Subject: Driverless floor scrubber for our warehouse contracts

We clean warehouse and factory floors under contract. We run our own machines and pay for every repair, and night staff are hard to find. We need a driverless scrubber-dryer that washes, dries and returns to its dock by itself. We would take 300 a year, at about €30,000 each.

It should scrub at least 650 mm wide at 1 m/s or more, carry at least 70 L of clean water, and run four hours on a charge at 24 V. It must pass a 1,200 mm doorway, turn round in a 1,500 mm aisle, and fit under racking beams at 1,250 mm. Our lifts limit it to 300 kg without water. Floors are wet, 5 to 40 °C, with ramps of up to 7 % that it must scrub.

Our docks are already built. Two sprung contacts sit on the centre line, 770 and 804 mm above the floor, and a sprung 10 mm water probe at 714 mm. Together they push with up to 100 N. The machine may arrive 15 mm off to either side. Dirty water goes into a floor gully that reaches 300 mm in under the machine's front end.

People walk in these aisles, so it must meet IEC 63327. The front must take a 500 N push undamaged, and the squeegee 170 N at its tip when it catches a rack foot.

One mechanic with hand tools should change the battery on site in half an hour. Brushes and squeegee must come off without tools.

You are a sheet-metal and machining shop. At this volume there is no money for steel injection moulds, and two fitters will do the assembly.

**Design reasoning**

## What the brief comes down to

I size for 348 kg moving: 270 kg dry plus 78 kg of water. The water passes from one tank to the other, so it is carried once. The supports must still bear both tanks full, 150 kg.

Climbing 7 % takes 238 N, speeding up at 0.5 m/s² 174 N, and rolling at 2 % about 68 N. That makes 480 N before the drag of squeegee and brushes.

## Turning in 1.5 m with water aboard

| Question | Chosen | Alternative | Why it loses |
|---|---|---|---|
| Steering | two driven wheels amidships | steered nose wheel, fixed axle 300 mm further back | the nose corner sweeps 0.84 m, so it needs 1.68 m |
| Grip | each drive wheel on a rocker with a rear caster | sprung wheels | a spring presses equally hard, full or empty; the rocker's grip grows with the load |
| Scrubbing 734 mm | three 254 mm discs, 374 mm deep | two 374 mm discs, staggered to overlap | 519 mm deep, and no central gap for a caster |
| Water | two rigid tanks | one tank with a bag | the bag is a wearing part in dirty water |
| Energy, 6.1 kWh | lithium iron phosphate, 55 kg | lead-acid at 35 Wh/kg, 175 kg | the machine would weigh 390 kg |

The stack is low: an 8 mm floor plate with its top at 271 mm, batteries on it, a tank shelf at 501 mm, and the roof scanner's top at 1,110 mm.

## Keeping the tyres down

The rocker pivots 86 mm behind the axle. Its caster touches the floor 243 mm behind the axle when driving forward, so the tyre takes (243 − 86)/243 = 65 % of the pivot's load. Each rocker swings 5° either way. Both batteries lie in the nose to load the front caster.

A 400 W motor drives each 200 mm wheel through a 25:1 planetary reducer that reaches into the rim. The wheel runs on its own two bearings. Six pins in rubber bushes drive it, so neither set of bearings loads the other.

| Axis | Needs | Has |
|---|---|---|
| Drive, both wheels | 480 N plus the drag of squeegee and brushes | 2 × 30 N m / 0.1 m = 600 N rated |
| Brush, each | 105 N × 0.3 × 0.105 m = 3.3 N m | 6.5 N m |
| Deck lift | 164 N weight + 277 N spring = 441 N | 750 N |
| Squeegee stops | 170 N × 0.53 m = 90 N m | stop post at 73 MPa |

## Scrubbing and drying

Three upright gearmotors stand on a 5 mm aluminium deck, straight over their brushes. Four 200 mm links keep it level. A self-locking actuator raises it 60 mm. In the last 20 mm of its stroke the pin runs down a slot, so the deck floats. A spring adds 150 N, for about 32 kg on the brushes.

Magnets hold the brushes and pins drive them. The outer two pull off by hand. The middle one lies out of reach, so a backward jerk with the deck up is meant to throw it off.

The squeegee is 1,004 mm wide, against 734 mm scrubbed, and swings 30° each way to follow turns. Two hand knobs clamp it in slots that are open behind. At 90 N m its stop post takes 90/0.075 = 1,200 N, and bends at 1,200 × 93 / 1,534 = 73 MPa.

## Tanks under vacuum

The clean tank measures 354 × 536 × 427 mm inside, about 80 L after its flutes and rounding. A relief valve limits the recovery tank's vacuum to 11 kPa. That still puts 0.011 × 550 × 441 = 2.7 kN on a long wall, so this tank has 10 mm walls and two moulded ties; the clean tank has 7 mm.

## Making 300 a year without injection moulds

| Pieces | Material | Process, and what it asks |
|---|---|---|
| Covers | ABS, 3 mm | thermoformed: draft, rounded edges, routed openings |
| Front panel, console plate | aluminium 5052 | laser-cut; the panel's corners rolled |
| Floor plate, keels, hangers | steel S235, 6 and 8 mm | laser-cut, tabs in slots, welded |
| Upper frame | steel tube 25 × 2.5 | sawn, welded; rivet nuts for threads |
| Rockers | steel S235, 10 mm | laser-cut, welded, zinc plated |
| Wheel spindles | steel C45 | turned, bearing seats in one chucking |
| Rims, hub caps, brush hubs | aluminium 6061 | turned |
| Deck and squeegee bar | aluminium 5052 | laser-cut, welded |
| Blades, end seals | NBR | cut from sheet |
| Blade bands | stainless 304 | rolled from 30 × 2 strip |
| Tanks | HDPE | rotomoulded, mouths routed |
| Dock contacts | copper, nickel plated | milled |

Motors, reducers, actuators, casters, pumps, blower, sensors and batteries are bought. One actuator type serves deck and squeegee, and one caster type all three places under the body, which keeps the spares shelf small.

## Meeting the dock

Two copper pads, each 57 mm wide, sit at 770 and 804 mm. The fill funnel is 44 mm wide, so it catches a 10 mm probe (44 − 10)/2 = 17 mm off. A contactor keeps the pads dead until the machine has docked.

## Power, signals and stopping

With everything at its rating the supply carries 97 A, so the main leads are 25 mm². The electrics share one upright plate behind the front posts, and the leads run in lanes ahead of it. Loops hang free to the deck and rockers. Side panels and console part at plugs.

The stop button, the rubber edge on the bumper, both slot scanners and the controller's watchdog each trip a two-channel relay. It drops two contactors in series and lets the wheel brakes close.

## Assembly and repair

1. Weld and coat chassis and frame.
2. Pin in the rockers, each with its drive; bolt on the casters.
3. Hang the deck, then the squeegee linkage.
4. Slide in the batteries; fit electrics, blower, shelf and tanks.
5. Fit dock face and sensors, then covers from the bottom up, side panels last.

To free a battery, the side panel comes off (four screws), and the front panel too (four more), so that a long key reaches the pack's two front screws from above. Four screws hold the pack. It slides 205 mm back, clear of the front post, and out sideways.

## Check against the brief

- **Scrubbed width:** met, 734 mm.
- **Speed:** met, 120 rpm on 200 mm tyres gives 1.26 m/s.
- **Clean water:** met, about 78 L up to the overflow. The recovery tank's float shuts at about 72 L, so a full load relies on some water staying on the floor.
- **Four hours at 24 V:** to be tested. 6.1 kWh allows 1.5 kW; brushes and blower at full rating take 3 × 150 + 500 W = 0.95 kW.
- **Doorway and beams:** met, 1,004 mm wide and 1,110 mm high.
- **Aisle:** met, about 1.22 m swept with the squeegee swung out.
- **Mass:** met by estimate, 270 kg.
- **Wet floors, 5 to 40 °C:** to be tested. Drive motors, brush motors and actuators are IP65; the other electrics rely on the covers.
- **Ramps:** to be tested for force, grip and a nose that stays down. On 7 % the drives' rated force leaves 120 N for the drag of squeegee and brushes, which I can only estimate. On a 5° ramp, a little steeper than 7 %, I estimate a needed friction of 0.35 with a tankful and 0.47 empty, which is a lot on a wet floor. With both tanks full at once, the nose could lift when speeding up on a ramp. While the tanks' level probes together show more than one tankful, the controller must keep the machine off ramps, a rule that isn't programmed yet; on the level it may still drive to its dock and drain. That the nose stays down with one tankful is still to be shown on a ramp. If it lifts or the tyres slip, the drives must start more gently than 0.5 m/s², and tyres that still slip must give way to softer, grooved ones.
- **500 N on the front:** met at the bumper. Its tube bends at 500 × 510/4 / 577 = 110 MPa, and a front hanger at about 86 MPa if it takes the whole push; the steel yields at 235 MPa. Against a tall flat face the rubber edge gives only 8 mm before the brow touches, and the 3 mm cover there is to be tested.
- **Squeegee caught:** stops hold, at 73 of 235 MPa; the knobs' grip in their open slots is to be tested.
- **Dock, 15 mm off:** met for contacts and funnel, 17 mm. Whether the probe parts the rubber flap before the funnel that far off is to be tested. The 100 N push bends the plate behind the dock face at 93 MPa. The pads lie 34 mm behind the bumper's face and the funnel's throat 97 mm; I still have to ask whether your docks reach that far.
- **Draining:** to be tested. The outlet lies 169 mm behind the bumper's face, over the gully, but its centre is only 8 mm ahead of the deck plate's straight front edge. The hose reaches 31/2 = 15.5 mm behind that centre, so the rear 7.5 mm of the stream would land on the plate. A notch in the edge therefore reaches 21 mm behind the centre, and leaves the stream 21 − 15.5 = 5.5 mm. A trial must show that the stream also clears the middle brush. The front caster stands over the gully too, so please confirm that a grating there bears it.
- **IEC 63327:** not met yet. The scanners' plain field outputs can fail unnoticed with people in the aisle, so both slot scanners must be safety-rated; these cost more, and their room in the slot has to be worked out. The rest is to be tested, above all the stopping distance.
- **Battery change:** not met with hand tools alone, and the time is to be tested. Each pack weighs 27.5 kg, a heavy lift for one person. It slides onto a lift trolley set level with the floor plate, at 271 mm. The trolley doesn't come with the machine, and your mechanics need it before their first battery change. Your agreement to that is open; without it, the packs must be split into lighter ones.
- **Brushes and squeegee off without tools:** met for the outer brushes. The squeegee also needs a hose clip that opens by hand, which isn't in the model yet. Whether the jerk frees the middle brush is to be tested; if it sticks, it needs weaker magnets. New blades do need a hex key.
- **Price:** not costed. Formed covers, laser-cut weldments and repeated bought parts serve it.
- **Two fitters for 300 a year:** not shown; the hours per machine have to be worked out.
- **Washing, drying and docking by itself:** to be tested, once there is driving software.
- **Tank lid:** to be tested, above all barely open, where it pulls hardest. Its hinges give 1.4 N m against about 1.33 N m of weight, only 5 % more. Stiffer ones would bend the 3 mm sheet, so a lid that sinks must get a stay.

The model that follows still lacks the safety-rated scanners, and I won't release it without them.

design.py (build123d, millimetres) builds the pieces and their assembly, and ends with product, the parts list, where each made piece names the folder of its shop programs. Its other words: bodies: what moves as one, the first standing still; joins: how the copies of a body hold; joints: a tree, each at 0 in the pose drawn; stops: copies that meet at the end of a range; loops: pins that close a linkage; couples: gears, screws, belts and cables; rolls: how it runs on the floor; springs: their two ends; cables: drawn only; order: each copy with the way it comes from, and how far; show: about six seconds of the product at work; along: threaded on before the wire is fixed; yearly: how many are made in a year; spec: the ratings, loads, sizes and flows of such a product; drives: what moves each axis; tools: tool points with their payload. Part 1 of 5:

FILE: design.py
"""The nose points to -y; the origin lies on the floor under the drive axle."""
from functools import cache
from math import asin, atan2, cos, degrees, hypot, radians, sin, sqrt, tan

from build123d import *


SIDES = (1, -1)
CLEAR = {3: 3.4, 4: 4.5, 5: 5.5, 6: 6.6, 8: 9, 10: 11}  # ISO 273, medium
FLOAT = {4: 6.5, 5: 8}  # under flanged screws: a formed cover finds its place on the welded frame, and grows with warmth
UP, DOWN, AHEAD, BACK = (0, 0, 1), (0, 0, -1), (0, -1, 0), (0, 1, 0)

# ---------------------------------------------------------------- sizes of the covers
WALL, DRAFT, CREASE_R, EDGE_R, BOND, BLUNT = 3, 1.2, 5, 6, 0.1, 1
HEIGHT, TOP_Z, SKIRT_Z, SILL_Z = 1110, 1071, 87, 174
CORNER_X, CORNER_Y = 263, -324  # centre of both front corners
BROW_R, WAIST_R, RECESS_R = 150, 146, 117
BROW_Z, BROW_SLOPE, BROW_UNDERCUT = (867, 932), 10, 38
WAIST_Z, WAIST_SLOPE, WAIST_BEVEL = (352, 397), 18, 24
SLOT_Z, SLOT_BEVEL, SLOT_WALL_Y = (274, 326), 27, -345
SLOT_ROOF_T = 3
PILLAR_Y, MASK_RIM_Y = -233, -205
SEAM_Z, SEAM_SLOPE, SEAM_BEVEL, SEAM_RISE = 1015, 7.8, 32, 12.4
SEAM_X, SHOULDER, SHOULDER_R = 397, 58, 24
ROOF_EDGE_Z, RIDGE_Y, LID_GAP = 979, 44, 8
MASK_OPENING = (660, 365, 642)  # width, height, middle
PANEL_T, PANEL_Z, PANEL_END_Y = 2, (424, 845), -267
PANEL_SCREWS = [(s * 177, z) for z in (432, 838) for s in SIDES]
WAIST_SCREW_Z, PILLAR_SCREW_Y, PILLAR_SCREW_Z = 359, -219, (484, 750)
EYE_Z, EYES = 911, {"depth": (0, 88, 24), "range": (-118, 47, 17), "colour": (108, 16, 16)}  # x, width, height
CHIN_EYE = (88, 10, 859)
CONTACT, CONTACT_Z = (57, 11), (770, 804)
PORT, PORT_MOUTH, PORT_Z = (111, 67), (96, 49), 714
LIGHT_X, LIGHT_Z, TAIL_LIGHT_Z, LIGHT_LENGTH, LIGHT_W = 392, 667, 658, 290, 16
SCANNER_AT, SCANNERS = (296, -392), {"right": (1, 44), "left": (-1, 37)}  # side, diameter
BROW_SCREW_X = (155, 210)
BAY_X, BAY_Y = 362, -343  # the corner covers are cut away round the batteries
HATCH_X, HATCH_NOTCH, HATCH_GRIP = 255, (182, 158, 256), (53, 40, 111, 10)
HATCH_SCREW_X, HATCH_SCREW_Z = (204, 231), 261
CORNER_SCREWS = [(375, -305), (375, -235)]
SIDE_X, SIDE_RIM_X, SIDE_TAIL_Y = 419, 401, 420
SIDE_RECESS_X, SIDE_RECESS_Z = 408, (265, 745)
POD_X, POD_Y, POD_Z, POD_RAMP = 432, (-150, 40), (788, 967), 30
POD_EYE, POD_LENS_Z = (16, 72, 874), 924
REAR_RIM_Y, REAR_Y, REAR_BROW_Y, REAR_FLAT_X, REAR_SIDE_X = 292, 462, 482, 342, 398
REAR_BROW_Z, REAR_UNDERCUT, REAR_EYE = (915, 962), 19, (88, 10)
CONSOLE_SLOPE, CONSOLE, CONSOLE_AT, CONSOLE_T = 32, (656, 160), 97, 2.5
ARCH_X, ARCH_Z, ARCH_R, ARCH_DEPTH, ARCH_FADE_Z = (256, 208), (714, 665), (62, 42), 24, 130
DOOR, DOOR_BEVEL, DOOR_DEPTH, DOOR_GAP, DOOR_OPENING = (284, 364), 20, 16, 3.5, (244, 280)
LATCH, LATCH_AT = (24, 68), (-106, 152)
FAIRING_Y, LIDAR_Y, LIDAR_TILT = -392, -250, 20

NOSE_Y = CORNER_Y - RECESS_R
ROOF_R = BROW_R - SEAM_RISE / tan(radians(SEAM_BEVEL))
ARCH_LEAN = degrees(atan2(ARCH_DEPTH, ARCH_Z[1] - ARCH_FADE_Z))


def tg(angle):
    return tan(radians(angle))


def tilted(y, z, slope):
    """The plane across the robot through y, z that rises toward the rear by slope."""
    return Plane((0, y, z), x_dir=(1, 0, 0), z_dir=(0, -sin(radians(slope)), cos(radians(slope))))


def facing(at, way):
    """A place whose z points along way: the seat of a screw head, or the mouth of a hole."""
    way = Vector(way).normalized()
    across = Vector(0, 1, 0) if abs(way.X) > 0.9 else Vector(1, 0, 0)
    return Plane(at, x_dir=across - way * across.dot(way), z_dir=way).location


def front(y):
    """The upright plane at y that looks ahead; its sketch has x and z."""
    return Plane.XZ.offset(-y)


def side(x):
    """The upright plane at x that looks to the right; its sketch has y and z."""
    return Plane.YZ.offset(x)


def outline(*corners):
    """A sketch through corners (u, v), or (u, v, radius) where they are rounded."""
    points = [c[:2] for c in corners]
    turn = sum(a[0] * b[1] - a[1] * b[0] for a, b in zip(points, points[1:] + points[:1]))
    with BuildSketch() as sketch:
        Polygon(*(points if turn > 0 else points[::-1]), align=None)
        for u, v, *radius in corners:
            if radius and radius[0] > 0:
                fillet(sketch.vertices().sort_by_distance((u, v, 0))[0], radius[0])
    return sketch.sketch


def both_sides(*corners):
    """The corners of a right half, and their mirror images."""
    return [*corners, *[(-u, *rest) for u, *rest in corners[::-1]]]


def inset(corners, by):
    """Corners (counter-clockwise) with each edge moved inward; by: one size, or one for each edge."""
    n = len(corners)
    by = by if isinstance(by, (list, tuple)) else [by] * n
    ways = [(Vector(corners[(k + 1) % n][:2]) - Vector(corners[k][:2])).normalized() for k in range(n)]
    moved = []
    for k, (u, v, *radius) in enumerate(corners):
        a, b = ways[k - 1], ways[k]
        turn = a.cross(b).Z
        shift = (b * by[k - 1] - a * by[k]) / turn
        moved.append((u + shift.X, v + shift.Y, *[r - min(by[k - 1], by[k]) * (1 if turn > 0 else -1) for r in radius]))
    return moved


def tapered(*sections):
    """A solid with straight flanks through (plane, sketch) sections."""
    return Solid.make_loft([(plane * sketch).face().outer_wire() for plane, sketch in sections], ruled=True)


def drill(places, d, depth, above=1):
    """Holes in the part that is being built, from each place along its -z."""
    with Locations(*[place * Pos(0, 0, above) for place in places]):
        Cylinder(d / 2, depth + above, align=(Align.CENTER, Align.CENTER, Align.MAX), mode=Mode.SUBTRACT)


def creases(solid, hollow=True):
    """The sharp edges of a solid: its inside corners, or its outside ones."""
    found = []
    for edge in solid.edges():
        at = edge.position_at(0.5)
        faces = [f for f in solid.faces() if any(e.is_same(edge) for e in f.edges())]
        if len(faces) == 2 and (a := faces[0].normal_at(at)).dot(b := faces[1].normal_at(at)) < 0.97 and solid.is_inside(at + (a - b) * 0.3) == hollow:
            found.append(edge)
    return found


def trim(at, way, by=0):
    """Takes off the part that is being built all that lies beyond a plane, moved inward by a size."""
    split(bisect_by=Plane(facing(at, way)).offset(-by), keep=Keep.BOTTOM)


# ---------------------------------------------------------------- front covers
def nose_plan(r, centre_y=CORNER_Y, draft=DRAFT, length=420):
    """The plan of the nose at radius r round its corners."""
    x = CORNER_X + r * tg(45 - draft / 2)
    return outline(*both_sides((x, centre_y - r, r), (x + (length + r) * tg(draft), centre_y + length)))


def flank_x(r, y):
    return CORNER_X + r / cos(radians(DRAFT)) + (y - CORNER_Y) * tg(DRAFT)


def bevel(r, z, slope, angle, rise, t, draft=DRAFT):
    """A bevel that runs round the nose from radius r at height z, sloping; it ends after rise (downward if negative)."""
    plane, way = tilted(CORNER_Y - r, z, slope), 1 if rise > 0 else -1
    heights = (-way * 170, rise - way * t)
    return tapered(*[(plane.offset(h), nose_plan(r - way * h / tg(angle) - t / sin(radians(angle)), r, draft)) for h in heights])


SEAM = tilted(CORNER_Y - BROW_R, BROW_Z[1], SEAM_SLOPE).offset(SEAM_RISE)
SLOT_CHAMFER = 58


@cache
def mask_body(t):
    """Brow, recess, pillars and waist, t inside their outer faces."""
    with BuildPart() as brow:
        extrude(Plane.XY.offset(800) * nose_plan(BROW_R - t), 250)
        add(bevel(BROW_R, BROW_Z[1], SEAM_SLOPE, SEAM_BEVEL, SEAM_RISE, t), mode=Mode.INTERSECT)
        add(bevel(BROW_R, BROW_Z[0], BROW_SLOPE, BROW_UNDERCUT, -60, t, 16), mode=Mode.INTERSECT)  # level along the flanks, to leave the tool
        trim((0, MASK_RIM_Y + 25, 0), BACK)
        fillet([e for e in creases(brow.part, False) if e.center().Y < MASK_RIM_Y and e.center().Z > BROW_Z[1] - 2], EDGE_R - t)
    with BuildPart() as waist:
        extrude(Plane.XY.offset(300) * nose_plan(WAIST_R - t), 250)
        add(bevel(WAIST_R, WAIST_Z[1], WAIST_SLOPE, WAIST_BEVEL, 25, t), mode=Mode.INTERSECT)
        add(bevel(WAIST_R, WAIST_Z[0], -DRAFT, SLOT_CHAMFER, SLOT_Z[1] - WAIST_Z[0], t), mode=Mode.INTERSECT)
        trim((0, MASK_RIM_Y + 25, 0), BACK)
        fillet([e for e in creases(waist.part, False) if e.center().Y < MASK_RIM_Y and e.center().Z < WAIST_Z[0] + 5], EDGE_R - t)
    with BuildPart() as pillars:
        extrude(Plane.XY.offset(400) * nose_plan(WAIST_R - t), 535)
        for s in SIDES:
            trim((s * flank_x(WAIST_R, PILLAR_Y), PILLAR_Y, 0), (s, -1, 0), t)
        trim((0, PILLAR_Y - 50, 0), AHEAD)
    with BuildPart() as body:
        extrude(Plane.XY.offset(385) * nose_plan(RECESS_R - t), 525)
        add([brow.part, waist.part, pillars.part])
        trim((0, MASK_RIM_Y + 15, 0), BACK)
        fillet(creases(body.part), CREASE_R + t)
    return body.part


def eye(width, height):
    with BuildSketch() as sketch:
        if width > height:
            SlotOverall(width, height)
        else:
            Circle(width / 2)
    return sketch.sketch


def mask_windows():
    with BuildSketch() as sketch:
        with Locations((0, MASK_OPENING[2])):
            RectangleRounded(*MASK_OPENING[:2], 40)
        for x, width, height in EYES.values():
            add(Pos(x, EYE_Z) * eye(width, height))
        add(Pos(0, CHIN_EYE[2]) * eye(*CHIN_EYE[:2]))
    return sketch.sketch


def scanner_place(which):
    """Level, on the slot's roof."""
    return Pos(SCANNERS[which][0] * SCANNER_AT[0], SCANNER_AT[1], SLOT_Z[1] + SLOT_ROOF_T)


def pillar_place(s, z, x, t=0):
    """On the slanted face of a pillar, where the light strip lies."""
    return facing((s * x, PILLAR_Y - (flank_x(WAIST_R, PILLAR_Y) - x), z), (s, -1, 0)) * Pos(0, 0, -t)


panel_seats = [facing((x, NOSE_Y - PANEL_T, z), AHEAD) for x, z in PANEL_SCREWS]
waist_seat = facing((0, CORNER_Y - WAIST_R, WAIST_SCREW_Z), AHEAD)
pillar_seats = [facing((s * flank_x(WAIST_R, PILLAR_SCREW_Y), PILLAR_SCREW_Y, z), (s, -tg(DRAFT), 0)) for s in SIDES for z in PILLAR_SCREW_Z]
CHIN_SLOPE = BROW_UNDERCUT - BROW_SLOPE
CHIN = facing((0, CORNER_Y - BROW_R + (BROW_Z[0] - CHIN_EYE[2]) / tg(CHIN_SLOPE), CHIN_EYE[2]), (0, -sin(radians(CHIN_SLOPE)), -cos(radians(CHIN_SLOPE))))
brow_seats = [CHIN * Pos(s * x, 0) for s in SIDES for x in BROW_SCREW_X]
LEAD_D, LIGHT_LEAD = 8, 125  # the hole for a light's lead, and its place along the strip


def make_front_mask():
    with BuildPart() as part:
        add(mask_body(0))
        add(mask_body(WALL), mode=Mode.SUBTRACT)
        trim((0, MASK_RIM_Y, 0), BACK)
        trim((0, 0, SLOT_Z[1] + SLOT_ROOF_T + 1), DOWN)  # it slides off over the slot's roof, and leaves the scanners on the chassis
        extrude(front(NOSE_Y + 40) * mask_windows(), 90, mode=Mode.SUBTRACT)
        drill(panel_seats, FLOAT[5], 8)
        drill([waist_seat], CLEAR[4], 4)  # this one places the mask
        drill(pillar_seats + brow_seats, FLOAT[4], 4)
        drill([pillar_place(s, LIGHT_Z + LIGHT_LEAD, LIGHT_X + 4) for s in SIDES], LEAD_D, 5)
    return part.part


PANEL_R, PANEL_CORNER_X = RECESS_R - 2, CORNER_X + 3


def make_front_panel():
    run, x = PANEL_END_Y - NOSE_Y - 3, PANEL_CORNER_X + PANEL_R * tg(45 - DRAFT / 2)
    # the edges follow the waist and the brow round the corners
    edges = outline((NOSE_Y - 5, PANEL_Z[0]), (NOSE_Y + 3, PANEL_Z[0]), (PANEL_END_Y, PANEL_Z[0] + run * tg(WAIST_SLOPE)),
                    (PANEL_END_Y, PANEL_Z[1] + run * tg(4)), (NOSE_Y + 3, PANEL_Z[1]), (NOSE_Y - 5, PANEL_Z[1]))
    with BuildPart() as former:
        extrude(outline(*both_sides((x, NOSE_Y, PANEL_R), (x + 250 * tg(DRAFT), NOSE_Y + 250))), 900)
        extrude(side(0) * edges, 450, both=True, mode=Mode.INTERSECT)
    skin = Shell([f for f in former.faces() if abs(f.normal_at().Z) < 0.01 and f.normal_at().Y < 0])
    with BuildPart() as part:
        add(Solid.thicken(skin, PANEL_T))
        with BuildSketch(front(NOSE_Y + 1)):
            with Locations(*[(0, z) for z in CONTACT_Z]):
                SlotOverall(CONTACT[0] + 5, CONTACT[1] + 5)
            with Locations((0, PORT_Z)):
                RectangleRounded(PORT[0] + 2, PORT[1] + 2, 9)
        extrude(amount=5, mode=Mode.SUBTRACT)
        drill(panel_seats, FLOAT[5], 3)
    return part.part


SKIRT_BEVEL_Z = SLOT_Z[0] - SLOT_BEVEL


def skirt_body(t):
    """The shape that both corner covers and the hatch are parts of."""
    lean = (SLOT_Z[0] - t - SKIRT_BEVEL_Z) / tg(SLOT_CHAMFER) + t / sin(radians(SLOT_CHAMFER))
    knee = t * tg((90 - DRAFT - SLOT_CHAMFER) / 2)
    flank = WAIST_R - 0.93 * t  # the deep wall thins in forming
    rings = [(SKIRT_Z - 12, flank + (SKIRT_BEVEL_Z - SKIRT_Z + 12) * tg(DRAFT)), (SKIRT_BEVEL_Z - knee, flank), (SLOT_Z[0] - t, WAIST_R - lean)]
    with BuildPart() as body:
        add(tapered(*[(Plane.XY.offset(z), nose_plan(r, draft=0)) for z, r in rings]))
        trim((0, MASK_RIM_Y + 20, SLOT_Z[0]), (0, 1, tg(10)))
    return body.part


def corner_seats(s):
    return [Pos(s * x, y, SLOT_Z[0]) for x, y in CORNER_SCREWS]


def bay_opening():
    return outline(*both_sides((BAY_X, BAY_Y, 5), (BAY_X, MASK_RIM_Y + 10, 5)))


def make_corner_cover(s=1):
    with BuildPart() as part:
        add(skirt_body(0))
        add(skirt_body(WALL), mode=Mode.SUBTRACT)
        trim((0, 0, SKIRT_Z), DOWN)
        trim((0, MASK_RIM_Y, 0), BACK)
        trim((s * (HATCH_X + 1), 0, 0), (-s, 0, 0))
        extrude(Plane.XY.offset(SLOT_Z[0]) * bay_opening(), 5, both=True, mode=Mode.SUBTRACT)
        drill(corner_seats(s), CLEAR[5], 4)
    return part.part


HATCH_BEVEL = tilted(CORNER_Y - WAIST_R, SKIRT_BEVEL_Z, SLOT_CHAMFER)
hatch_seats = [HATCH_BEVEL.location * Pos(s * x, (HATCH_SCREW_Z - SKIRT_BEVEL_Z) / sin(radians(SLOT_CHAMFER))) for s in SIDES for x in HATCH_SCREW_X]


def hatch_body(t):
    foot, nose = SKIRT_Z - 12, CORNER_Y - WAIST_R
    section = [(nose - (SKIRT_BEVEL_Z - foot) * tg(DRAFT), foot), (nose + 50, foot), (nose + 50, SKIRT_BEVEL_Z + 50 * tg(SLOT_CHAMFER)), (nose, SKIRT_BEVEL_Z, EDGE_R)]
    wide, narrow, top, deep = HATCH_GRIP
    grip = both_sides((wide + 25 * (wide - narrow) / (top - SKIRT_Z), SKIRT_Z - 25), (narrow, top, 12))
    wide, narrow, low = HATCH_NOTCH
    notch = both_sides((narrow, low, 14), (narrow + 5 * (wide - narrow), low + 5 * (SLOT_Z[0] - low)))
    with BuildPart() as body:
        extrude(side(0) * outline(*inset(section, [0, -t, t, t])), HATCH_X + 15, both=True)
        add(tapered(*[(front(nose - 3.3 + d), outline(*inset(grip, d * 0.6 - t * hypot(1, 0.6)))) for d in (-3, deep + t)]), mode=Mode.SUBTRACT)
        fillet(creases(body.part), 2 + t)
        add(tapered(*[(front(nose + 18 + d), outline(*inset(notch, d * 0.06 - t))) for d in (-20, 40)]), mode=Mode.SUBTRACT)
    return body.part


def make_front_hatch():
    with BuildPart() as part:
        add(hatch_body(0))
        add(hatch_body(WALL), mode=Mode.SUBTRACT)
        for at, way in (((0, 0, SKIRT_Z + 3), DOWN), ((0, 0, SLOT_Z[0]), UP), ((0, CORNER_Y - WAIST_R + 20, 0), BACK), *[((s * (HATCH_X - 1), 0, 0), (s, 0, 0)) for s in SIDES]):
            trim(at, way)
        drill(hatch_seats, CLEAR[5], 4)
    return part.part


# ---------------------------------------------------------------- roof, fairing and lid
ROOF = SEAM.offset(1)  # the roof is drawn on this plane
ROOF_RIDGE = ROOF.to_local_coords(Vector(0, RIDGE_Y, TOP_Z))
ROOF_EDGE = ROOF.to_local_coords(Vector(0, CORNER_Y - ROOF_R + 14, ROOF_EDGE_Z))
ROOF_PITCH = degrees(atan2(ROOF_RIDGE.Z - ROOF_EDGE.Z, ROOF_RIDGE.Y - ROOF_EDGE.Y))
ROOF_TOP = tilted(ROOF_EDGE.Y, ROOF_EDGE.Z, ROOF_PITCH)
ROOF_FLARE, ROOF_SCREW_UP, ROOF_SCREW_X, ROOF_SCREW_TURN = 0.7, 9, 148, 58
FAIRING = Plane(ROOF.location * ROOF_TOP.location * Pos(0, FAIRING_Y - (CORNER_Y - ROOF_R + 14)))  # the fairing is drawn on this plane
ROOF_OPENING = (130, 228, 128)  # under the fairing: width, length, middle


@cache
def roof_body(t):
    with BuildPart() as body:
        add(tapered(*[(Plane.XY.offset(h), nose_plan(ROOF_R - h / tg(SHOULDER) - t / sin(radians(SHOULDER)), BROW_R, ROOF_FLARE)) for h in (-12, 75)]))
        split(bisect_by=ROOF_TOP.offset(-t), keep=Keep.BOTTOM)
        top = body.faces().sort_by(SortBy.AREA)[-2:].sort_by(Axis.Z)[-1]
        fillet(top.edges().sort_by(Axis.Y)[:-1], SHOULDER_R - t)
    return body.part


def roof_rim_place(x, turn):
    """On the roof's seam, in the roof's plane, looking outward."""
    return Pos(x, BROW_R) * Rot(0, 0, turn) * Pos(0, -ROOF_R)


roof_rim_places = [roof_rim_place(s * x, s * turn) for s in SIDES for x, turn in ((ROOF_SCREW_X, 0), (CORNER_X, ROOF_SCREW_TURN))]
ROOF_SEAT = Rot(SHOULDER, 0, 0) * Pos(0, ROOF_SCREW_UP / sin(radians(SHOULDER)))
roof_seats = [place * ROOF_SEAT for place in roof_rim_places]


def roof_opening():
    with BuildSketch() as sketch:
        with Locations((0, ROOF.to_local_coords(FAIRING.origin).Y + ROOF_OPENING[2])):
            RectangleRounded(*ROOF_OPENING[:2], 25)
    return sketch.sketch


def make_roof():
    with BuildPart() as part:
        add(roof_body(0))
        add(roof_body(WALL), mode=Mode.SUBTRACT)
        trim((0, 0, 0), DOWN)
        trim((0, ROOF_RIDGE.Y - LID_GAP, 0), BACK)
        extrude(roof_opening(), 90, mode=Mode.SUBTRACT)
        drill(roof_seats, CLEAR[4], 4)
    return part.part


# The fairing's level lines above the roof: height, half width, front, rear, front radius, rear radius.
FAIRING_LINES = [(-8, 178, -11, 372, 68, 106), (8, 128, 10, 324, 57, 84), (24, 97, 30, 288, 48, 64), (44, 71, 55, 250, 39, 48), (64, 51, 80, 216, 31, 36), (86, 33, 107, 180, 22, 24)]
FAIRING_T = 3
LIDAR = tilted(LIDAR_Y, HEIGHT - 27, LIDAR_TILT)  # the fairing's flat top
LIDAR_SEAT = Plane(FAIRING.location.inverse() * LIDAR.location)
POCKET, POCKET_FLOOR, LIDAR_D = both_sides((34, 19, 7), (40, 47, 7)), 8, 54


SKY_EYE, SKY_EYE_PLANE = (52, 16), Plane((0, 33, POCKET_FLOOR))


@cache
def fairing_body(t):
    lines = []
    for k, (z, half, nose, tail, *radii) in enumerate(FAIRING_LINES):
        a, b = FAIRING_LINES[max(k - 1, 0)], FAIRING_LINES[min(k + 1, len(FAIRING_LINES) - 1)]
        across, ahead, behind = (t * hypot(1, (b[i] - a[i]) / (b[0] - a[0])) for i in (1, 2, 3))
        lines.append(Plane.XY.offset(z) * outline(*both_sides((half - across, nose + ahead, radii[0] - ahead / 2), (half - across, tail - behind, radii[1] - across))))
    with BuildPart() as body:
        loft(lines)
        split(bisect_by=LIDAR_SEAT.offset(-t), keep=Keep.BOTTOM)
        add(tapered(*[(Plane.XY.offset(POCKET_FLOOR + h), outline(*inset(POCKET, -t * hypot(1, 0.3) - 0.3 * h))) for h in (-t, 70)]), mode=Mode.SUBTRACT)
        fillet(creases(body.part), 2 + t)
        fillet([e for e in creases(body.part, False) if e.center().Z > 0], 4 - t)
    return body.part


def fairing_plan():
    return Pos(0, 0, -BLUNT) * section(fairing_body(0), Plane.XY.offset(BLUNT), mode=Mode.PRIVATE)


def make_fairing():
    with BuildPart() as part:
        add(fairing_body(0))
        add(fairing_body(FAIRING_T), mode=Mode.SUBTRACT)
        trim((0, 0, BOND), DOWN)
        extrude(fairing_plan(), 100, both=True, mode=Mode.INTERSECT)  # a blunt rim
        extrude(LIDAR_SEAT * eye(LIDAR_D + 3, LIDAR_D + 3), 5, both=True, mode=Mode.SUBTRACT)
        extrude(SKY_EYE_PLANE * eye(*SKY_EYE), 5, both=True, mode=Mode.SUBTRACT)
    return part.part


def shoulder_section(t, foot):
    """Across the flat part of the roof, down to the height foot."""
    corners = both_sides((SEAM_X + (SEAM_Z - foot) / tg(SHOULDER), foot), (SEAM_X - (TOP_Z - SEAM_Z) / tg(SHOULDER), TOP_Z, SHOULDER_R))
    return outline(*inset(corners, [t, t, t, 0]))


def lid_body(t):
    with BuildPart() as body:
        extrude(front(REAR_RIM_Y + 15) * shoulder_section(t, SEAM_Z - 12), REAR_RIM_Y - RIDGE_Y + 40)
    return body.part


def lid_grip():
    return Pos(0, REAR_RIM_Y - 50) * eye(90, 26)


def make_tank_lid():
    with BuildPart() as part:
        add(lid_body(0))
        add(lid_body(WALL), mode=Mode.SUBTRACT)
        trim((0, 0, SEAM_Z + 1), DOWN)
        trim((0, RIDGE_Y + 2, 0), AHEAD)
        trim((0, REAR_RIM_Y - 3, 0), BACK)
        extrude(Plane.XY.offset(TOP_Z) * lid_grip(), 5, both=True, mode=Mode.SUBTRACT)
    return part.part


# ---------------------------------------------------------------- side panels and pods
SIDE_DEPTH = SIDE_X - SIDE_RIM_X
POST_Y, SIDE_SCREW_Z = (-150, 267.5), (320, 690)


def seam_z(y):
    return SEAM.origin.Z + (y - SEAM.origin.Y) * tg(SEAM_SLOPE)


SIDE_OUTLINE = [(MASK_RIM_Y + 1, SILL_Z, 32), (SIDE_TAIL_Y, SILL_Z, 40), (SIDE_TAIL_Y, 950, 40), (REAR_RIM_Y + 20, SEAM_Z - 1, 60),
                (SEAM.origin.Y + (SEAM_Z - SEAM.origin.Z) / tg(SEAM_SLOPE), SEAM_Z - 1, 200), (MASK_RIM_Y + 1, seam_z(MASK_RIM_Y) - 1, 32)]
SIDE_RECESS = [(POST_Y[0] - 17, SIDE_RECESS_Z[0], 30), (POST_Y[1] + 60, SIDE_RECESS_Z[0], 30), (POST_Y[1] + 60, SIDE_RECESS_Z[1], 30), (POST_Y[0] - 17, SIDE_RECESS_Z[1], 30)]


@cache
def side_body(t, s=1):
    with BuildPart() as body:
        add(tapered(*[(side(s * (SIDE_RIM_X + d)), outline(*inset(SIDE_OUTLINE, d + t * sqrt(2)))) for d in (-10, SIDE_DEPTH - t)]))
        add(tapered(*[(side(s * (SIDE_RECESS_X + d)), outline(*inset(SIDE_RECESS, -d * 0.8 - t * hypot(1, 0.8)))) for d in (-t, 12)]), mode=Mode.SUBTRACT)
        fillet(creases(body.part), CREASE_R + t)
        fillet([e for e in creases(body.part, False) if s * e.center().X > SIDE_RIM_X], 6 - t)
    return body.part


def side_seats(s):
    return [facing((s * SIDE_RECESS_X, y, z), (s, 0, 0)) for y in POST_Y for z in SIDE_SCREW_Z]


def tail_light_place(s, z):
    return facing((s * (SIDE_RIM_X + 10), SIDE_TAIL_Y - 10, z), (s, 1, 0))


def side_window():
    with BuildSketch() as sketch:
        with Locations((POD_Y[0] + 26, POD_EYE[2] + 8)):
            RectangleRounded(46, 104, 6)
    return sketch.sketch


def make_side_panel(s=1):
    with BuildPart() as part:
        add(side_body(0, s))
        add(side_body(WALL, s), mode=Mode.SUBTRACT)
        trim((s * SIDE_RIM_X, 0, 0), (-s, 0, 0))
        extrude(side(s * SIDE_X) * side_window(), 5, both=True, mode=Mode.SUBTRACT)
        drill(side_seats(s), FLOAT[5], 4)
        drill([tail_light_place(s, TAIL_LIGHT_Z + LIGHT_LEAD)], LEAD_D, 4)
    return part.part


POD_HEIGHT = POD_X - SIDE_X
POD_OUTLINE = [(POD_Y[0], POD_Z[0]), (POD_Y[1], POD_Z[0]), (POD_Y[1], POD_Z[1]), (POD_Y[0], POD_Z[1])]
POD_RUNS = [46, 40, 26, POD_HEIGHT / tg(POD_RAMP)]


def pod_eye_place(s, z):
    """The middle of the pod's front ramp."""
    return facing((s * (SIDE_X + POD_HEIGHT / 2), POD_Y[0] + POD_RUNS[3] / 2, z), (s * cos(radians(POD_RAMP)), -sin(radians(POD_RAMP)), 0))


def pod_plan(h, t):
    return outline(*[(*c, 14 - h * 0.4) for c in inset(POD_OUTLINE, [(run * h + t * hypot(run, POD_HEIGHT)) / POD_HEIGHT for run in POD_RUNS])])


def pod_body(t, s=1):
    return tapered(*[(side(s * (SIDE_X + h)), pod_plan(h, t)) for h in (-6, POD_HEIGHT - t)])


def pod_window():
    with BuildSketch() as sketch:
        RectangleRounded(*POD_EYE[:2], 4)
    return sketch.sketch


def make_pod(s=1):
    with BuildPart() as part:
        add(pod_body(0, s))
        add(pod_body(WALL, s), mode=Mode.SUBTRACT)
        trim((s * SIDE_X, 0, 0), (-s, 0, 0), BOND)
        extrude(side(s * SIDE_X) * pod_plan(BLUNT, 0), 20, both=True, mode=Mode.INTERSECT)  # a blunt rim
        extrude(Plane(pod_eye_place(s, POD_EYE[2])) * pod_window(), 5, both=True, mode=Mode.SUBTRACT)
        drill([pod_eye_place(s, POD_LENS_Z)], 12, 5)
    return part.part


# ---------------------------------------------------------------- rear shell and door
CONSOLE_EDGE = tilted(REAR_BROW_Y, REAR_BROW_Z[1], -CONSOLE_SLOPE)
DESK = Plane(CONSOLE_EDGE.location * Rot(0, 0, 180) * Pos(0, CONSOLE_AT))  # as its user sees it: x to the right, y up the slope
ARCH_FLOOR = Plane((0, REAR_Y, ARCH_FADE_Z), x_dir=(-1, 0, 0), z_dir=(0, cos(radians(ARCH_LEAN)), sin(radians(ARCH_LEAN))))
DOOR_PLANE = Plane(ARCH_FLOOR.location * Pos(0, SILL_Z - ARCH_FADE_Z, DOOR_GAP))  # the door is drawn on this plane
REAR_SCREW_Y, REAR_SCREW_Z = 308, (300, 600, 890)
rear_seats = [facing((s * (REAR_SIDE_X - (REAR_SCREW_Y - REAR_RIM_Y) * tg(DRAFT)), REAR_SCREW_Y, z), (s, tg(DRAFT), 0)) for s in SIDES for z in REAR_SCREW_Z]


@cache
def rear_body(t):
    shoulder, slope = radians(SHOULDER), radians(CONSOLE_SLOPE)
    with BuildPart() as body:
        with Locations((0, 400, 620)):
            Box(900, 360, 1000)
        trim((0, REAR_BROW_Y, 0), BACK, t)
        trim((0, REAR_RIM_Y, TOP_Z), (0, tg(DRAFT), 1), t)
        trim(CONSOLE_EDGE.origin, CONSOLE_EDGE.z_dir, t)
        for s in SIDES:
            trim((s * REAR_SIDE_X, REAR_RIM_Y, 0), (s, tg(DRAFT), 0), t)
            trim((s * REAR_FLAT_X, REAR_BROW_Y, 0), (s, 1, 0), t)
            trim((s * SEAM_X, REAR_RIM_Y, SEAM_Z), (s * sin(shoulder), tg(DRAFT), cos(shoulder)), t)
            trim(CONSOLE_EDGE.from_local_coords((s * (REAR_FLAT_X + 8), 0, 0)), (s * sin(radians(45)), sin(slope) * cos(radians(45)), cos(slope) * cos(radians(45))), t)
        fillet([e for e in body.edges() if e.center().Z > 125 and e.center().Y > 225], 16 - t)
        # the face under the rear brow, and the arch, which fades out downward
        under = [(REAR_Y - 30, SILL_Z - 52), (REAR_Y + 60, SILL_Z - 52), (REAR_Y + 60, REAR_BROW_Z[0] + 38), (REAR_Y, REAR_BROW_Z[0] - REAR_UNDERCUT, 9), (REAR_Y, SILL_Z + 26)]
        extrude(side(0) * outline(*inset(under, -t)), 450, both=True, mode=Mode.SUBTRACT)
        for s in SIDES:  # a facet softens each upright corner, and runs out under the brow
            facet = Plane(facing((s * REAR_FLAT_X, REAR_Y, 0), (s * sin(radians(22)), cos(radians(22)), 0))).offset(-t)
            heights = [z * facet.y_dir.Z for z in (SILL_Z - 40, REAR_BROW_Z[0] - 24, REAR_BROW_Z[0] - 60)]
            add(tapered(*[(facet.offset(d), outline((-60, heights[0]), (60, heights[0]), (60, z), (-60, z))) for d, z in ((0, heights[2]), (10, heights[1] + 4 * facet.y_dir.Z))]), mode=Mode.SUBTRACT)
        face = Plane((0, REAR_Y, ARCH_FADE_Z), x_dir=(-1, 0, 0), z_dir=BACK)
        arches = [outline(*inset(both_sides((x, 22), (x, z - ARCH_FADE_Z, r)), -t / 6)) for x, z, r in zip(ARCH_X, ARCH_Z, ARCH_R)]
        add(tapered((face.offset(-t), arches[0]), (ARCH_FLOOR.offset(-t), arches[1])), mode=Mode.SUBTRACT)
        fillet([e for e in creases(body.part, False) if 890 < e.center().Z < 925 and e.center().Y > REAR_Y - 7], EDGE_R - t)
        trim((0, REAR_RIM_Y - 15, 0), AHEAD)
        trim((0, 0, SILL_Z - 15), DOWN)
        fillet([e for e in creases(body.part) if e.center().Z < ARCH_Z[1] + 5 and abs(e.center().X) < ARCH_X[1] + 5], CREASE_R + t)
    return body.part


def rear_windows():
    with BuildSketch() as sketch:
        with Locations((0, SILL_Z + DOOR[1] / 2 + 14)):
            RectangleRounded(*DOOR_OPENING, 20)
        add(Pos(0, REAR_BROW_Z[0] - REAR_UNDERCUT / 2) * eye(*REAR_EYE))
    return sketch.sketch


def console_opening():
    with BuildSketch() as sketch:
        RectangleRounded(CONSOLE[0] - 70, CONSOLE[1] - 10, 12)
    return sketch.sketch


def make_rear_shell():
    with BuildPart() as part:
        add(rear_body(0))
        add(rear_body(WALL), mode=Mode.SUBTRACT)
        trim((0, REAR_RIM_Y, 0), AHEAD)
        trim((0, 0, SILL_Z), DOWN)
        extrude(front(REAR_BROW_Y + 5) * rear_windows(), 60, mode=Mode.SUBTRACT)
        extrude(DESK * console_opening(), 5, both=True, mode=Mode.SUBTRACT)
        drill(rear_seats, FLOAT[5], 4)
    return part.part


DOOR_OUTLINE = both_sides((DOOR[0] / 2, 0, 28), (DOOR[0] / 2, DOOR[1], 32))
DOOR_HINGE_Y, HINGE_LENGTH, KNUCKLE_D = (90, 280), 60, 7


def door_body(t):
    run = DOOR_BEVEL / DOOR_DEPTH
    return tapered(*[(Plane.XY.offset(h), outline(*inset(DOOR_OUTLINE, run * h + t * hypot(1, run)))) for h in (-10, DOOR_DEPTH - t)])


def latch_hole():
    with BuildSketch() as sketch:
        with Locations((-LATCH_AT[0], LATCH_AT[1])):
            SlotOverall(LATCH[1] - 6, LATCH[0] - 6, rotation=90)
    return sketch.sketch


def hinge_notches():  # the knuckles lie flush in the door's rim
    with BuildSketch() as sketch:
        with Locations(*[((KNUCKLE_D - DOOR[0]) / 2, y) for y in DOOR_HINGE_Y]):
            RectangleRounded(KNUCKLE_D + 4.5, HINGE_LENGTH + 6, 3.5)
    return sketch.sketch


def make_rear_door():
    with BuildPart() as part:
        add(door_body(0))
        add(door_body(WALL), mode=Mode.SUBTRACT)
        trim((0, 0, 0), DOWN)
        extrude(latch_hole() + hinge_notches(), 30, mode=Mode.SUBTRACT)
    return part.part


# ---------------------------------------------------------------- standard parts
PITCH = {3: 0.5, 4: 0.7, 5: 0.8, 6: 1, 8: 1.25, 10: 1.5, 12: 1.75}
CAP_HEAD = {3: (5.5, 2.5), 4: (7, 3), 5: (8.5, 4), 6: (10, 5), 8: (13, 6)}  # ISO 4762: diameter, key
BUTTON_HEAD = {4: (7.6, 2.2, 2.5), 5: (9.5, 2.75, 3)}  # ISO 7380: diameter, height, key
COLLAR = {4: (9.4, 0.8), 5: (11.8, 1)}  # ISO 7380-2: diameter, thickness
E_CLIP = {6: (12, 0.7), 12: (23, 1.3)}  # DIN 6799, by groove: outside, thickness
RIVET_NUT = (5, 7, 12)  # thread, body, length
SHOULDER_THREAD, THIN_NUT = 13, (8, 13, 4)  # ISO 7379, M8; ISO 4035
SHAFT_D, KEY, KEY_TO = 14, 5, 9.3  # the shaft of every motor, its DIN 6885 key, and the floor of the keyway
TIGHT, BUSH_PLAY = 0.08, 0.08  # the oversize of grooved pins and polymer bushes; the bore of a pressed bush over its pin's nominal size
BASE = (Align.CENTER, Align.CENTER, Align.MIN)


def spin(*profile):
    """Adds a profile of (radius, z) corners, revolved about z, to the part that is being built."""
    revolve(Plane.XZ * outline(*profile), Axis.Z)


def round_bar(d, z0, z1, at=(0, 0), mode=Mode.ADD):
    with Locations((*at, z0)):
        Cylinder(d / 2, z1 - z0, align=BASE, mode=mode)


def block(width, length, z0, z1, at=(0, 0), r=0, mode=Mode.ADD):
    corners = [(at[0] + a * width / 2, at[1] + b * length / 2, r) for a, b in ((1, 1), (-1, 1), (-1, -1), (1, -1))]
    extrude(Plane.XY.offset(z0) * outline(*corners), z1 - z0, dir=UP, mode=mode)


def hexagon(across_flats, z0, z1, mode=Mode.ADD):
    with BuildSketch(Plane.XY.offset(z0)) as sketch:
        RegularPolygon(across_flats / 2, 6, major_radius=False)
    extrude(Plane.XY.offset(z0) * sketch.sketch_local, z1 - z0, mode=mode)


def ring_of(count, r, z, way=UP, start=0):
    return [facing((r * cos(radians(a)), r * sin(radians(a)), z), way) for a in (start + 360 * k / count for k in range(count))]


def tap_blind(places, d, depth):
    drill(places, d, depth)
    drill(places, round(d - PITCH[d], 1), depth + 2 * PITCH[d])


def threads(places, d, depth, male=False, pitch=None):
    return [{"male": male, "d": d, "pitch": pitch or PITCH[d], "from": list(p.position), "to": list((p * Pos(0, 0, -depth)).position)} for p in places]


@cache
def make_screw(name):
    """An ISO 4762 cap screw, ISO 7380 button screw (plain or flanged) or ISO 4017 bolt, by its name."""
    kind, size = name.rsplit(" M", 1)
    d, length = map(int, size.split("x"))
    shank = [(0, -length), (0.38 * d, -length), (d / 2, 0.12 * d - length), (d / 2, 0)]
    with BuildPart() as part:
        if kind == "Cap screw":
            head, key = CAP_HEAD[d]
            spin(*shank, (head / 2, 0), (head / 2, 0.9 * d), (head / 2 - 0.08 * d, d), (0, d))
            hexagon(key, 0.45 * d, d, Mode.SUBTRACT)
        elif kind == "Button screw":
            head, high, key = BUTTON_HEAD[d]
            spin(*shank, (head / 2, 0), (head / 2, 0.15 * high), (0.45 * head, 0.4 * high), (0.22 * head, high), (0, high))
            hexagon(key, 0.4 * high, high, Mode.SUBTRACT)
        elif kind == "Flange screw":
            (head, high, key), (collar, t) = BUTTON_HEAD[d], COLLAR[d]
            spin(*shank, (collar / 2, 0), (collar / 2, t), (0.45 * head, t), (0.22 * head, high), (0, high))
            hexagon(key, 0.4 * high, high, Mode.SUBTRACT)
        else:
            spin(*shank, (0, 0))
            hexagon(13, 0, 5.3)
    return part.part


@cache
def make_shoulder_screw(shoulder):
    """ISO 7379, 10 across; z = 0 is the face that it is screwed against."""
    with BuildPart() as part:
        spin((0, -SHOULDER_THREAD), (3.3, -SHOULDER_THREAD), (4, 0.7 - SHOULDER_THREAD), (4, 0), (4.97, 0), (4.97, shoulder), (8, shoulder), (8, shoulder + 6.4), (7.4, shoulder + 7), (0, shoulder + 7))
        hexagon(5, shoulder + 3, shoulder + 7, Mode.SUBTRACT)
    return part.part


@cache
def make_ring(bore, outside, width):
    with BuildPart() as part:
        spin((bore / 2, 0), (outside / 2, 0), (outside / 2, width), (bore / 2, width))
    return part.part


def make_spring(outside, wire, length):
    return make_ring(outside - 2 * wire, outside, length)


@cache
def make_bush(pin, outside, length, flange_d, flange):
    """A flanged acetal bush; the flange lies below z = 0. Pressing closes its bore by its oversize, and leaves the running play."""
    bore, outside = pin + TIGHT + BUSH_PLAY, outside + TIGHT
    with BuildPart() as part:
        spin((bore / 2, -flange), (flange_d / 2, -flange), (flange_d / 2, 0), (outside / 2, 0), (outside / 2, length - 0.4), (outside / 2 - 0.3, length), (bore / 2, length))
    return part.part


@cache
def make_clip(groove, outside, thickness, mouth):
    with BuildPart() as part:
        add(make_ring(groove, outside, thickness))
        block(mouth, outside, 0, thickness, (0, -outside / 2), mode=Mode.SUBTRACT)
    return part.part


@cache
def make_dowel(d, length):
    with BuildPart() as part:
        spin((0, 0), (0.4 * d, 0), (d / 2, d / 10), (d / 2, length - d / 10), (0.4 * d, length), (0, length))
    return part.part


@cache
def make_rod(d, length):
    with BuildPart() as part:
        round_bar(d, 0, length)
    return part.part


def grooved(r, d, z0, z1):
    """The corners of a groove in a profile's radius r."""
    return [(r, z0), (d / 2, z0), (d / 2, z1), (r, z1)]


def pin_profile(d, grip, groove):
    """A headed pin with a groove for an E-clip; the head bears on z = 0."""
    r, width = d / 2 - 0.03, E_CLIP[groove][1] + 0.1
    return [(0, 3), (r + 2.5, 3), (r + 3, 2.5), (r + 3, 0), (r, 0), *grooved(r, groove, -grip, -grip - width),
            (r, -grip - width - 2), (r - 0.8, -grip - width - 2.8), (0, -grip - width - 2.8)]


@cache
def make_pin(d, grip, groove):
    with BuildPart() as part:
        spin(*pin_profile(d, grip, groove))
    return part.part


def clip_place(pin, d, grip, groove):
    return pin * Pos(0, 0, -grip - E_CLIP[groove][1] - 0.05)


def plate(sketch, t, holes=(), taps=()):
    """Adds a flat plate to the part that is being built; holes and taps are (u, v, diameter)."""
    extrude(sketch, t, dir=UP)
    for u, v, d in (*holes, *taps):
        drill([Pos(u, v, t)], d, t)


def lengthwise(x, t):
    """The place of a plate drawn in y and z, whose middle lies at x."""
    return side(x - t / 2).location


def crosswise(y, t):
    """The place of a plate drawn in x and z, whose middle lies at y."""
    return front(y + t / 2).location


# ---------------------------------------------------------------- sizes of the running gear
FLOOR_T, PLATE_T, FLOOR_TOP = 8, 6, SLOT_Z[0] - WALL
FLOOR_Z = FLOOR_TOP - FLOOR_T
TUBE, TUBE_WALL, TUBE_R = 25, 2.5, 3
POST_X, POST_TOP = SIDE_RECESS_X - WALL - TUBE / 2, 960
SHELF_Z, SHELF_T, SHELF_TIE_Y = 501, 3, 60
HEAD_TIE_Z, NOSE_X = 927.5, PANEL_SCREWS[0][0]
UPRIGHT_Y = NOSE_Y + WALL + 0.2 + TUBE / 2
TRACK, TYRE_D, TYRE_W, RIM_D = 714, 200, 48, 164
AXLE_Z = TYRE_D / 2
RAIL_X, HANGER_X, KEEL_X = 230, 323, 151
# Each swing arm is a rocker, with the drive wheel ahead of its pivot and a rear caster behind it. The body stands on both pivots and the front caster,
# so the tyres take two thirds of what the pivots carry, whatever the tanks hold and however the floor lies. The pivot is low, so that braking hardly turns the arm.
ARM_X, ARM_T, ARM_PIVOT, ARM_STOP = 313, 10, (86, 46), (60, 195)
ARM_SWING = (-5, 5)  # foot and crest of a ramp of 5 degrees take 4
RATIO = 25
CASTERS = {"front": (0, -385), "right": (235, 225), "left": (-235, 225)}
CASTER_TOP, CASTER_PLATE, CASTER_BOLTS = 92, (92, 72, 8), [(a * 35, b * 24) for a in SIDES for b in SIDES]
CASTER_D, CASTER_TRAIL, CASTER_T = 65, 18, 4
EDGE_H, EDGE_REACH = 18, 14  # the safety edge, which is the bumper's face
GUARD_D, GUARD_WALL, GUARD_Z, GUARD_END_Y = 22, 2, 74, -205
GUARD_X, GUARD_Y, GUARD_R = 416 - EDGE_REACH, -471 + EDGE_REACH, 147 - EDGE_REACH
BRUSH_D, BRUSH_TOP = 254, 43
BRUSHES = {"right": (240, -285), "left": (-240, -285), "middle": (0, -165)}
DECK_Z, DECK_T, DECK_LIFT = 64, 5, 60
DECK_TOP = DECK_Z + DECK_T
LINK, LINK_T, LINK_W, LINK_FLANGE = 200, 8, 24, 1
DECK_PIN_Y, DECK_PIN_Z, LINK_X, TOWER_T = -250, (95, 165), 143, 8
LIFT_Y, LIFT_EYE_Z, ACTUATOR, STROKE, EAR_X = -86, 120, 268, 80, 13.5
SWING_Y, SWING, SQUEEGEE_LIFT = 90, 30, 45
BAR_Y, BAR_R, BAR_ARC, BAR_WING, BAR_HALF = 431, 616, 30, 185, 20
BAR_Z, BAR_T, BLADE_H, BLADE_WING = 52, 6, 52, 210
BAR_TOP, BAR_CENTRE_Y = BAR_Z + BAR_T, BAR_Y - BAR_R
CARRIER_T, FORK_W, FORK_T, FORK_PINS, FORK_SPRING = 5, 60, 5, (24, 69), 25
ROLL_GAP = 1  # between the carrier and its fork: the bar rolls with the floor until they meet
CLAMP_TURN, ROLLER_WING, TRAIL_TURN, TRAIL_REACH = 12, 157, 27.6, 85
ROPE_X, ROPE_Z, ROPE_EYE_X, SHEAVE_D = 14, 315, 360, 40

KEEL_PIN_Y = DECK_PIN_Y + sqrt(LINK**2 - (DECK_LIFT / 2) ** 2)
CARRIER_PIN_Y = SWING_Y + sqrt(LINK**2 - (SQUEEGEE_LIFT / 2) ** 2)

CARRIER_TOP = BAR_TOP + CARRIER_T
FORK_Z = CARRIER_TOP + ROLL_GAP
YOKE_TOP = FORK_Z + sum(FORK_PINS) + SQUEEGEE_LIFT / 2
ROPE_Y = CARRIER_PIN_Y - FORK_SPRING

TANK, TANK_AT, TANK_R = (368, 550, 441), (191, 146), 30
CLEAN, RECOVERY = 1, -1  # the side of each tank
TANK_WALL, NECK_D, MOUTH_D = {CLEAN: 7, RECOVERY: 10}, {CLEAN: 190, RECOVERY: 210}, {CLEAN: 150, RECOVERY: 176}
NECK_H, NECK_Y = 40, 124
TANK_Z = SHELF_Z + SHELF_T
TANK_TOP = TANK_Z + TANK[2]
TANK_BAR_Y, PAD = (2, 248), (130, 25, 20)
PIPE_D, PIPE_WALL, PIPE_Z, PIPE_TOP, OVERFLOW_TOP = 38, 3, 466, 950, 928
ELBOW_DROP, ELBOW_REACH = 30, 55
DUCT_Z = PIPE_Z - ELBOW_DROP
VACUUM_AT, SUCTION_AT, DRAIN_AT, HAND_DRAIN_AT = (-236, 169), (-157, 132), (-60, 215), (-315, 368)
OUTLET_AT, FILL_AT, OVERFLOW_AT, LEVEL_AT = (300, 360), (100, -75), (120, 212), (325, 190)
SHELF_HOLES = (VACUUM_AT, SUCTION_AT, DRAIN_AT, HAND_DRAIN_AT, OUTLET_AT, OVERFLOW_AT)
NOSE_DRAIN_AT, CLIP_AT = (-15, -313), (-50, 400)
# The batteries lie in the nose, where they keep the front caster down. Each is drawn back behind the front post, and then out at the side.
BATTERY, BATTERY_AT, BATTERY_BACK = (290, 240, 195), (213, -220), 205
BATTERY_SCREWS = [(a * (BATTERY[0] / 2 - 14), b * (BATTERY[1] / 2 - 14)) for a in SIDES for b in SIDES]
BLOWER_AT, EXHAUST, EXHAUST_D, MOUNT_H, BLOWER_FEET = (VACUUM_AT[0], VACUUM_AT[1] + 2 * ELBOW_REACH + 6), (-97, 0), 42, 20, 64
PUMP_AT, VALVE_AT = (285, 213), (275, 158)
ISOLATOR_AT, CHARGER_X = (85, 400, 455), 20
PUMP_SCREWS, VALVE_SCREWS = [(s * 73, 0) for s in SIDES], [(s * 18, -28) for s in SIDES]
PASSES, PASS_D = [(s * x, y) for x, y in ((182, 138), (100, 150)) for s in SIDES] + [NOSE_DRAIN_AT, OVERFLOW_AT], 44  # cable and hose ways
SWING_SCREWS = [(a * 37, SWING_Y + b * 21) for a in SIDES for b in SIDES]
SEAT_SCREWS = [(s * 25, LIFT_Y + s * 34) for s in SIDES]
SADDLE_X = 190
SADDLE_SCREWS = [(SADDLE_X + 20, ROPE_Y + s * 22) for s in SIDES]


# ---------------------------------------------------------------- chassis
TAB, TAB_PLAY, WEB_Y = 20, 0.3, 113
# The plates that stand on or hang from the floor plate: their places, and where each has a tab that goes into a slot of it.
TABBED = {
    "keel": ([lengthwise(s * KEEL_X, PLATE_T) for s in SIDES], (-300, -40, 220)),
    "rail": ([lengthwise(s * RAIL_X, PLATE_T) for s in SIDES], (88, 150)),
    "hanger": ([lengthwise(s * HANGER_X, PLATE_T) for s in SIDES], (55, 155)),
    "web": ([Pos(0, WEB_Y) * Rot(0, 0, 90 - s * 90) * crosswise(0, PLATE_T) for s in SIDES], (276,)),
    "cheek": ([lengthwise(s * CASTER_PLATE[0] / 2 - s * PLATE_T / 2, PLATE_T) for s in SIDES], (-281,)),
    "guard": ([Pos(s * GUARD_X, -222, GUARD_Z) * Rot(0, 0, 90 - s * 90) * crosswise(0, PLATE_T) for s in SIDES]
              + [Pos(s * 255, GUARD_Y, GUARD_Z) * Rot(0, 0, -90) * crosswise(0, PLATE_T) for s in SIDES], (-36,)),
    "gallows": ([lengthwise(s * EAR_X, PLATE_T) for s in SIDES], (LIFT_Y - 55,)),
    "ear": ([Pos(ROPE_EYE_X, 0) * crosswise(ROPE_Y + s * EAR_X, PLATE_T) for s in SIDES], (0,)),
    "isolator": ([crosswise(ISOLATOR_AT[1] - PLATE_T / 2, PLATE_T)], (220,))}


def tabs(name, z, way=1):
    """Adds its tabs to the plate that is being built; z is its edge. They end 2 short of the floor plate's far face, for a plug weld."""
    for u in TABBED[name][1]:
        block(TAB, FLOOR_T - 2, 0, PLATE_T, (u, z + way * (FLOOR_T - 2) / 2))


def make_floor_plate():
    edge, wide, ear, inner = CORNER_X + 123, POST_X + TUBE / 2 - 0.5, CORNER_Y - 123, POST_X - TUBE / 2
    ahead, behind = POST_Y[0] + TUBE / 2, POST_Y[1] - TUBE / 2  # each post stands in a corner of the outline
    half = [(190, SLOT_WALL_Y + 2), (190, ear, 3), (edge, ear, 122), (edge, -205, 5), (inner, -199, 5), (inner, ahead), (wide, ahead), (wide, behind), (inner, behind), (inner, 398, 10), (350, 428, 10)]
    mounts = [(BLOWER_AT[0] + p.position.X, BLOWER_AT[1] + p.position.Y, 6) for p in ring_of(4, BLOWER_FEET, 0, start=45)]
    taps = [(s * x, y, 5) for s in SIDES for x, y in CORNER_SCREWS] + [(*at, 6) for at in SWING_SCREWS] + mounts + [(*at, 5) for at in SADDLE_SCREWS + SEAT_SCREWS]
    taps += [(s * BATTERY_AT[0] + u, BATTERY_AT[1] + v, 8) for s in SIDES for u, v in BATTERY_SCREWS]
    taps += [(x + u, y + v, 5) for (x, y), screws in ((PUMP_AT, PUMP_SCREWS), (VALVE_AT, VALVE_SCREWS)) for u, v in screws]
    exhaust = (BLOWER_AT[0] + EXHAUST[0], BLOWER_AT[1] + EXHAUST[1], EXHAUST_D + 10)
    with BuildPart() as part:
        plate(outline(*both_sides(*half)), FLOOR_T, [exhaust, *[(*at, PASS_D) for at in PASSES]], taps)
        block(50, 18, 0, FLOOR_T, (ROPE_X, ROPE_Y), 8, Mode.SUBTRACT)  # the rope, which swings with the squeegee
        block(90, 50, 0, FLOOR_T, (21, LIFT_Y), 8, Mode.SUBTRACT)  # the deck's actuator
        block(380, 200, 0, FLOOR_T, (0, 420), 30, Mode.SUBTRACT)  # the suction hose, over the squeegee's whole swing
        with Locations(*[place * Pos(u, 0, PLATE_T / 2) for places, along in TABBED.values() for place in places for u in along]):
            Box(TAB + TAB_PLAY, 2 * FLOOR_TOP, PLATE_T + TAB_PLAY, mode=Mode.SUBTRACT)
    return part.part


def make_grommet():
    r = PASS_D / 2
    with BuildPart() as part:
        spin((r - 4, -2.5), (r + 2, -2.5), (r + 2, 0), (r, 0), (r, FLOOR_T), (r + 4, FLOOR_T), (r + 4, FLOOR_T + 3), (r - 4, FLOOR_T + 3))
    return part.part


def make_keel():
    corners = [(SLOT_WALL_Y + 5, FLOOR_Z), (SLOT_WALL_Y + 5, 243), (-200, 243, 30), (-85, 215, 20), (-75, 107, 14), (-30, 107, 14), (70, 215, 40), (250, 243), (250, FLOOR_Z)]
    with BuildPart() as part:
        plate(outline(*corners), PLATE_T, taps=[(KEEL_PIN_Y, z + DECK_LIFT / 2, 8) for z in DECK_PIN_Z])
        tabs("keel", FLOOR_Z)
    return part.part


ARM_PIN = (16, HANGER_X - RAIL_X + PLATE_T + 0.5, 12)


def make_wheel_rail():
    y, z = ARM_PIVOT
    with BuildPart() as part:
        plate(outline((y - 14, FLOOR_Z), (y - 19, z - 19, 18), (y + 19, z - 19, 18), (y + 80, FLOOR_Z)), PLATE_T, [(y, z, ARM_PIN[0])])
        tabs("rail", FLOOR_Z)
    return part.part


def make_arm_hanger():
    y, z = ARM_PIVOT
    corners = [(y - 52, FLOOR_Z), (y - 44, 180, 20), (y - 19, 130, 40), (y - 19, z - 19, 18), (y + 19, z - 19, 18), (y + 70, 150, 60), (y + 90, FLOOR_Z)]
    with BuildPart() as part:
        plate(outline(*corners), PLATE_T, [(y, z, ARM_PIN[0])], [(*ARM_STOP, 8)])
        tabs("hanger", FLOOR_Z)
    return part.part


def make_rail_web():
    """Braces rail and hanger against the tyre's side load; the arm passes under it."""
    inner, outer = RAIL_X + PLATE_T / 2, HANGER_X - PLATE_T / 2
    with BuildPart() as part:
        plate(outline((inner, FLOOR_Z), (inner, 80), (inner + 12, 80, 4), (outer - 24, 152, 8), (outer, 152), (outer, FLOOR_Z)), PLATE_T)
        tabs("web", FLOOR_Z)
    return part.part


def make_caster_plate():
    with BuildPart() as part:
        block(*CASTER_PLATE[:2], 0, CASTER_PLATE[2], r=3)
        drill([Pos(u, v, CASTER_PLATE[2]) for u, v in CASTER_BOLTS], 8, CASTER_PLATE[2])
    return part.part


CHEEK_Z, GUSSET_TOP = CASTER_TOP + CASTER_PLATE[2], 143


def make_nose_cheek():
    y = CASTERS["front"][1]
    corners = [(y - 32, CHEEK_Z), (y + 32, CHEEK_Z), (y + 40, 150, 30), (-265, 240), (-265, FLOOR_Z), (SLOT_WALL_Y + 4, FLOOR_Z), (SLOT_WALL_Y + 4, 238, 4), (y + 10, 238, 15), (y - 32, 150, 30)]
    with BuildPart() as part:
        plate(outline(*corners), PLATE_T)
        tabs("cheek", FLOOR_Z)
    return part.part


def make_caster_gusset():
    """Drawn about the caster's axis, with x outward; its end goes into a notch of the swing arm."""
    half, arm = CASTER_PLATE[0] / 2, ARM_X + ARM_T / 2 - CASTERS["right"][0]
    corners = [(6 - half, CHEEK_Z), (half, CHEEK_Z), (arm - ARM_T, CHEEK_Z + 18), (arm - ARM_T, GUSSET_TOP - 12), (arm, GUSSET_TOP - 12), (arm, GUSSET_TOP), (half - 6, GUSSET_TOP, 5), (6 - half, CHEEK_Z + 8)]
    with BuildPart() as part:
        plate(outline(*corners), PLATE_T)
    return part.part


SLOT_T, APRON_Z = 2, 244


def make_slot_floor():
    """Closes the slot behind the notch of the hatch."""
    with BuildPart() as part:
        plate(outline(*both_sides((188, CORNER_Y - WAIST_R + 6, 3), (188, SLOT_WALL_Y + SLOT_T, 3))), SLOT_T)
    return part.part


def make_slot_wall():
    """The back of the scanners' slot."""
    t, apron, foot, top = SLOT_T, APRON_Z, SLOT_Z[0] + 1, SLOT_Z[1]
    path = both_sides((-397, MASK_RIM_Y - 1), (-397, -312), (-369, SLOT_WALL_Y))
    with BuildPart() as strip:
        bent(path, t, t, top - apron)
    with BuildPart() as part:
        add(Pos(0, 0, (top + apron) / 2) * strip.part)
        for s in SIDES:
            block(300, 300, 200, foot, (s * (150 + 188), -300), mode=Mode.SUBTRACT)
    return part.part


SCANNER_H, SCANNER_FOOT, SCANNER_SCREWS = 34, 8, (-32, 32)
SCANNER_TOP = scanner_place("right").position.Z + SCANNER_H
scanner_seats = [scanner_place(which) * Pos(u, 0, SCANNER_FOOT) for which in SCANNERS for u in SCANNER_SCREWS]


def make_slot_roof():
    """Is welded on the slot's wall, and carries both scanners level."""
    r = round(WAIST_R - (WAIST_Z[0] - SLOT_Z[1]) / tg(SLOT_CHAMFER))
    heads = [(s * SCANNER_AT[0], SCANNER_AT[1], d + 1) for s, d in SCANNERS.values()]
    with BuildPart() as part:
        plate(outline(*both_sides((CORNER_X + r, CORNER_Y - r, r), (CORNER_X + r, -311, 2), (367, SLOT_WALL_Y + SLOT_T + 1, 5))), SLOT_ROOF_T, heads,
              [(p.position.X, p.position.Y, 4) for p in scanner_seats])
    return part.part


def guard_path():
    with BuildLine(mode=Mode.PRIVATE) as path:
        FilletPolyline((GUARD_X, GUARD_END_Y), (GUARD_X, GUARD_Y), (-GUARD_X, GUARD_Y), (-GUARD_X, GUARD_END_Y), radius=GUARD_R)
    return path.wire()


GUARD_END = Plane((GUARD_X, GUARD_END_Y, 0), x_dir=(1, 0, 0), z_dir=AHEAD)
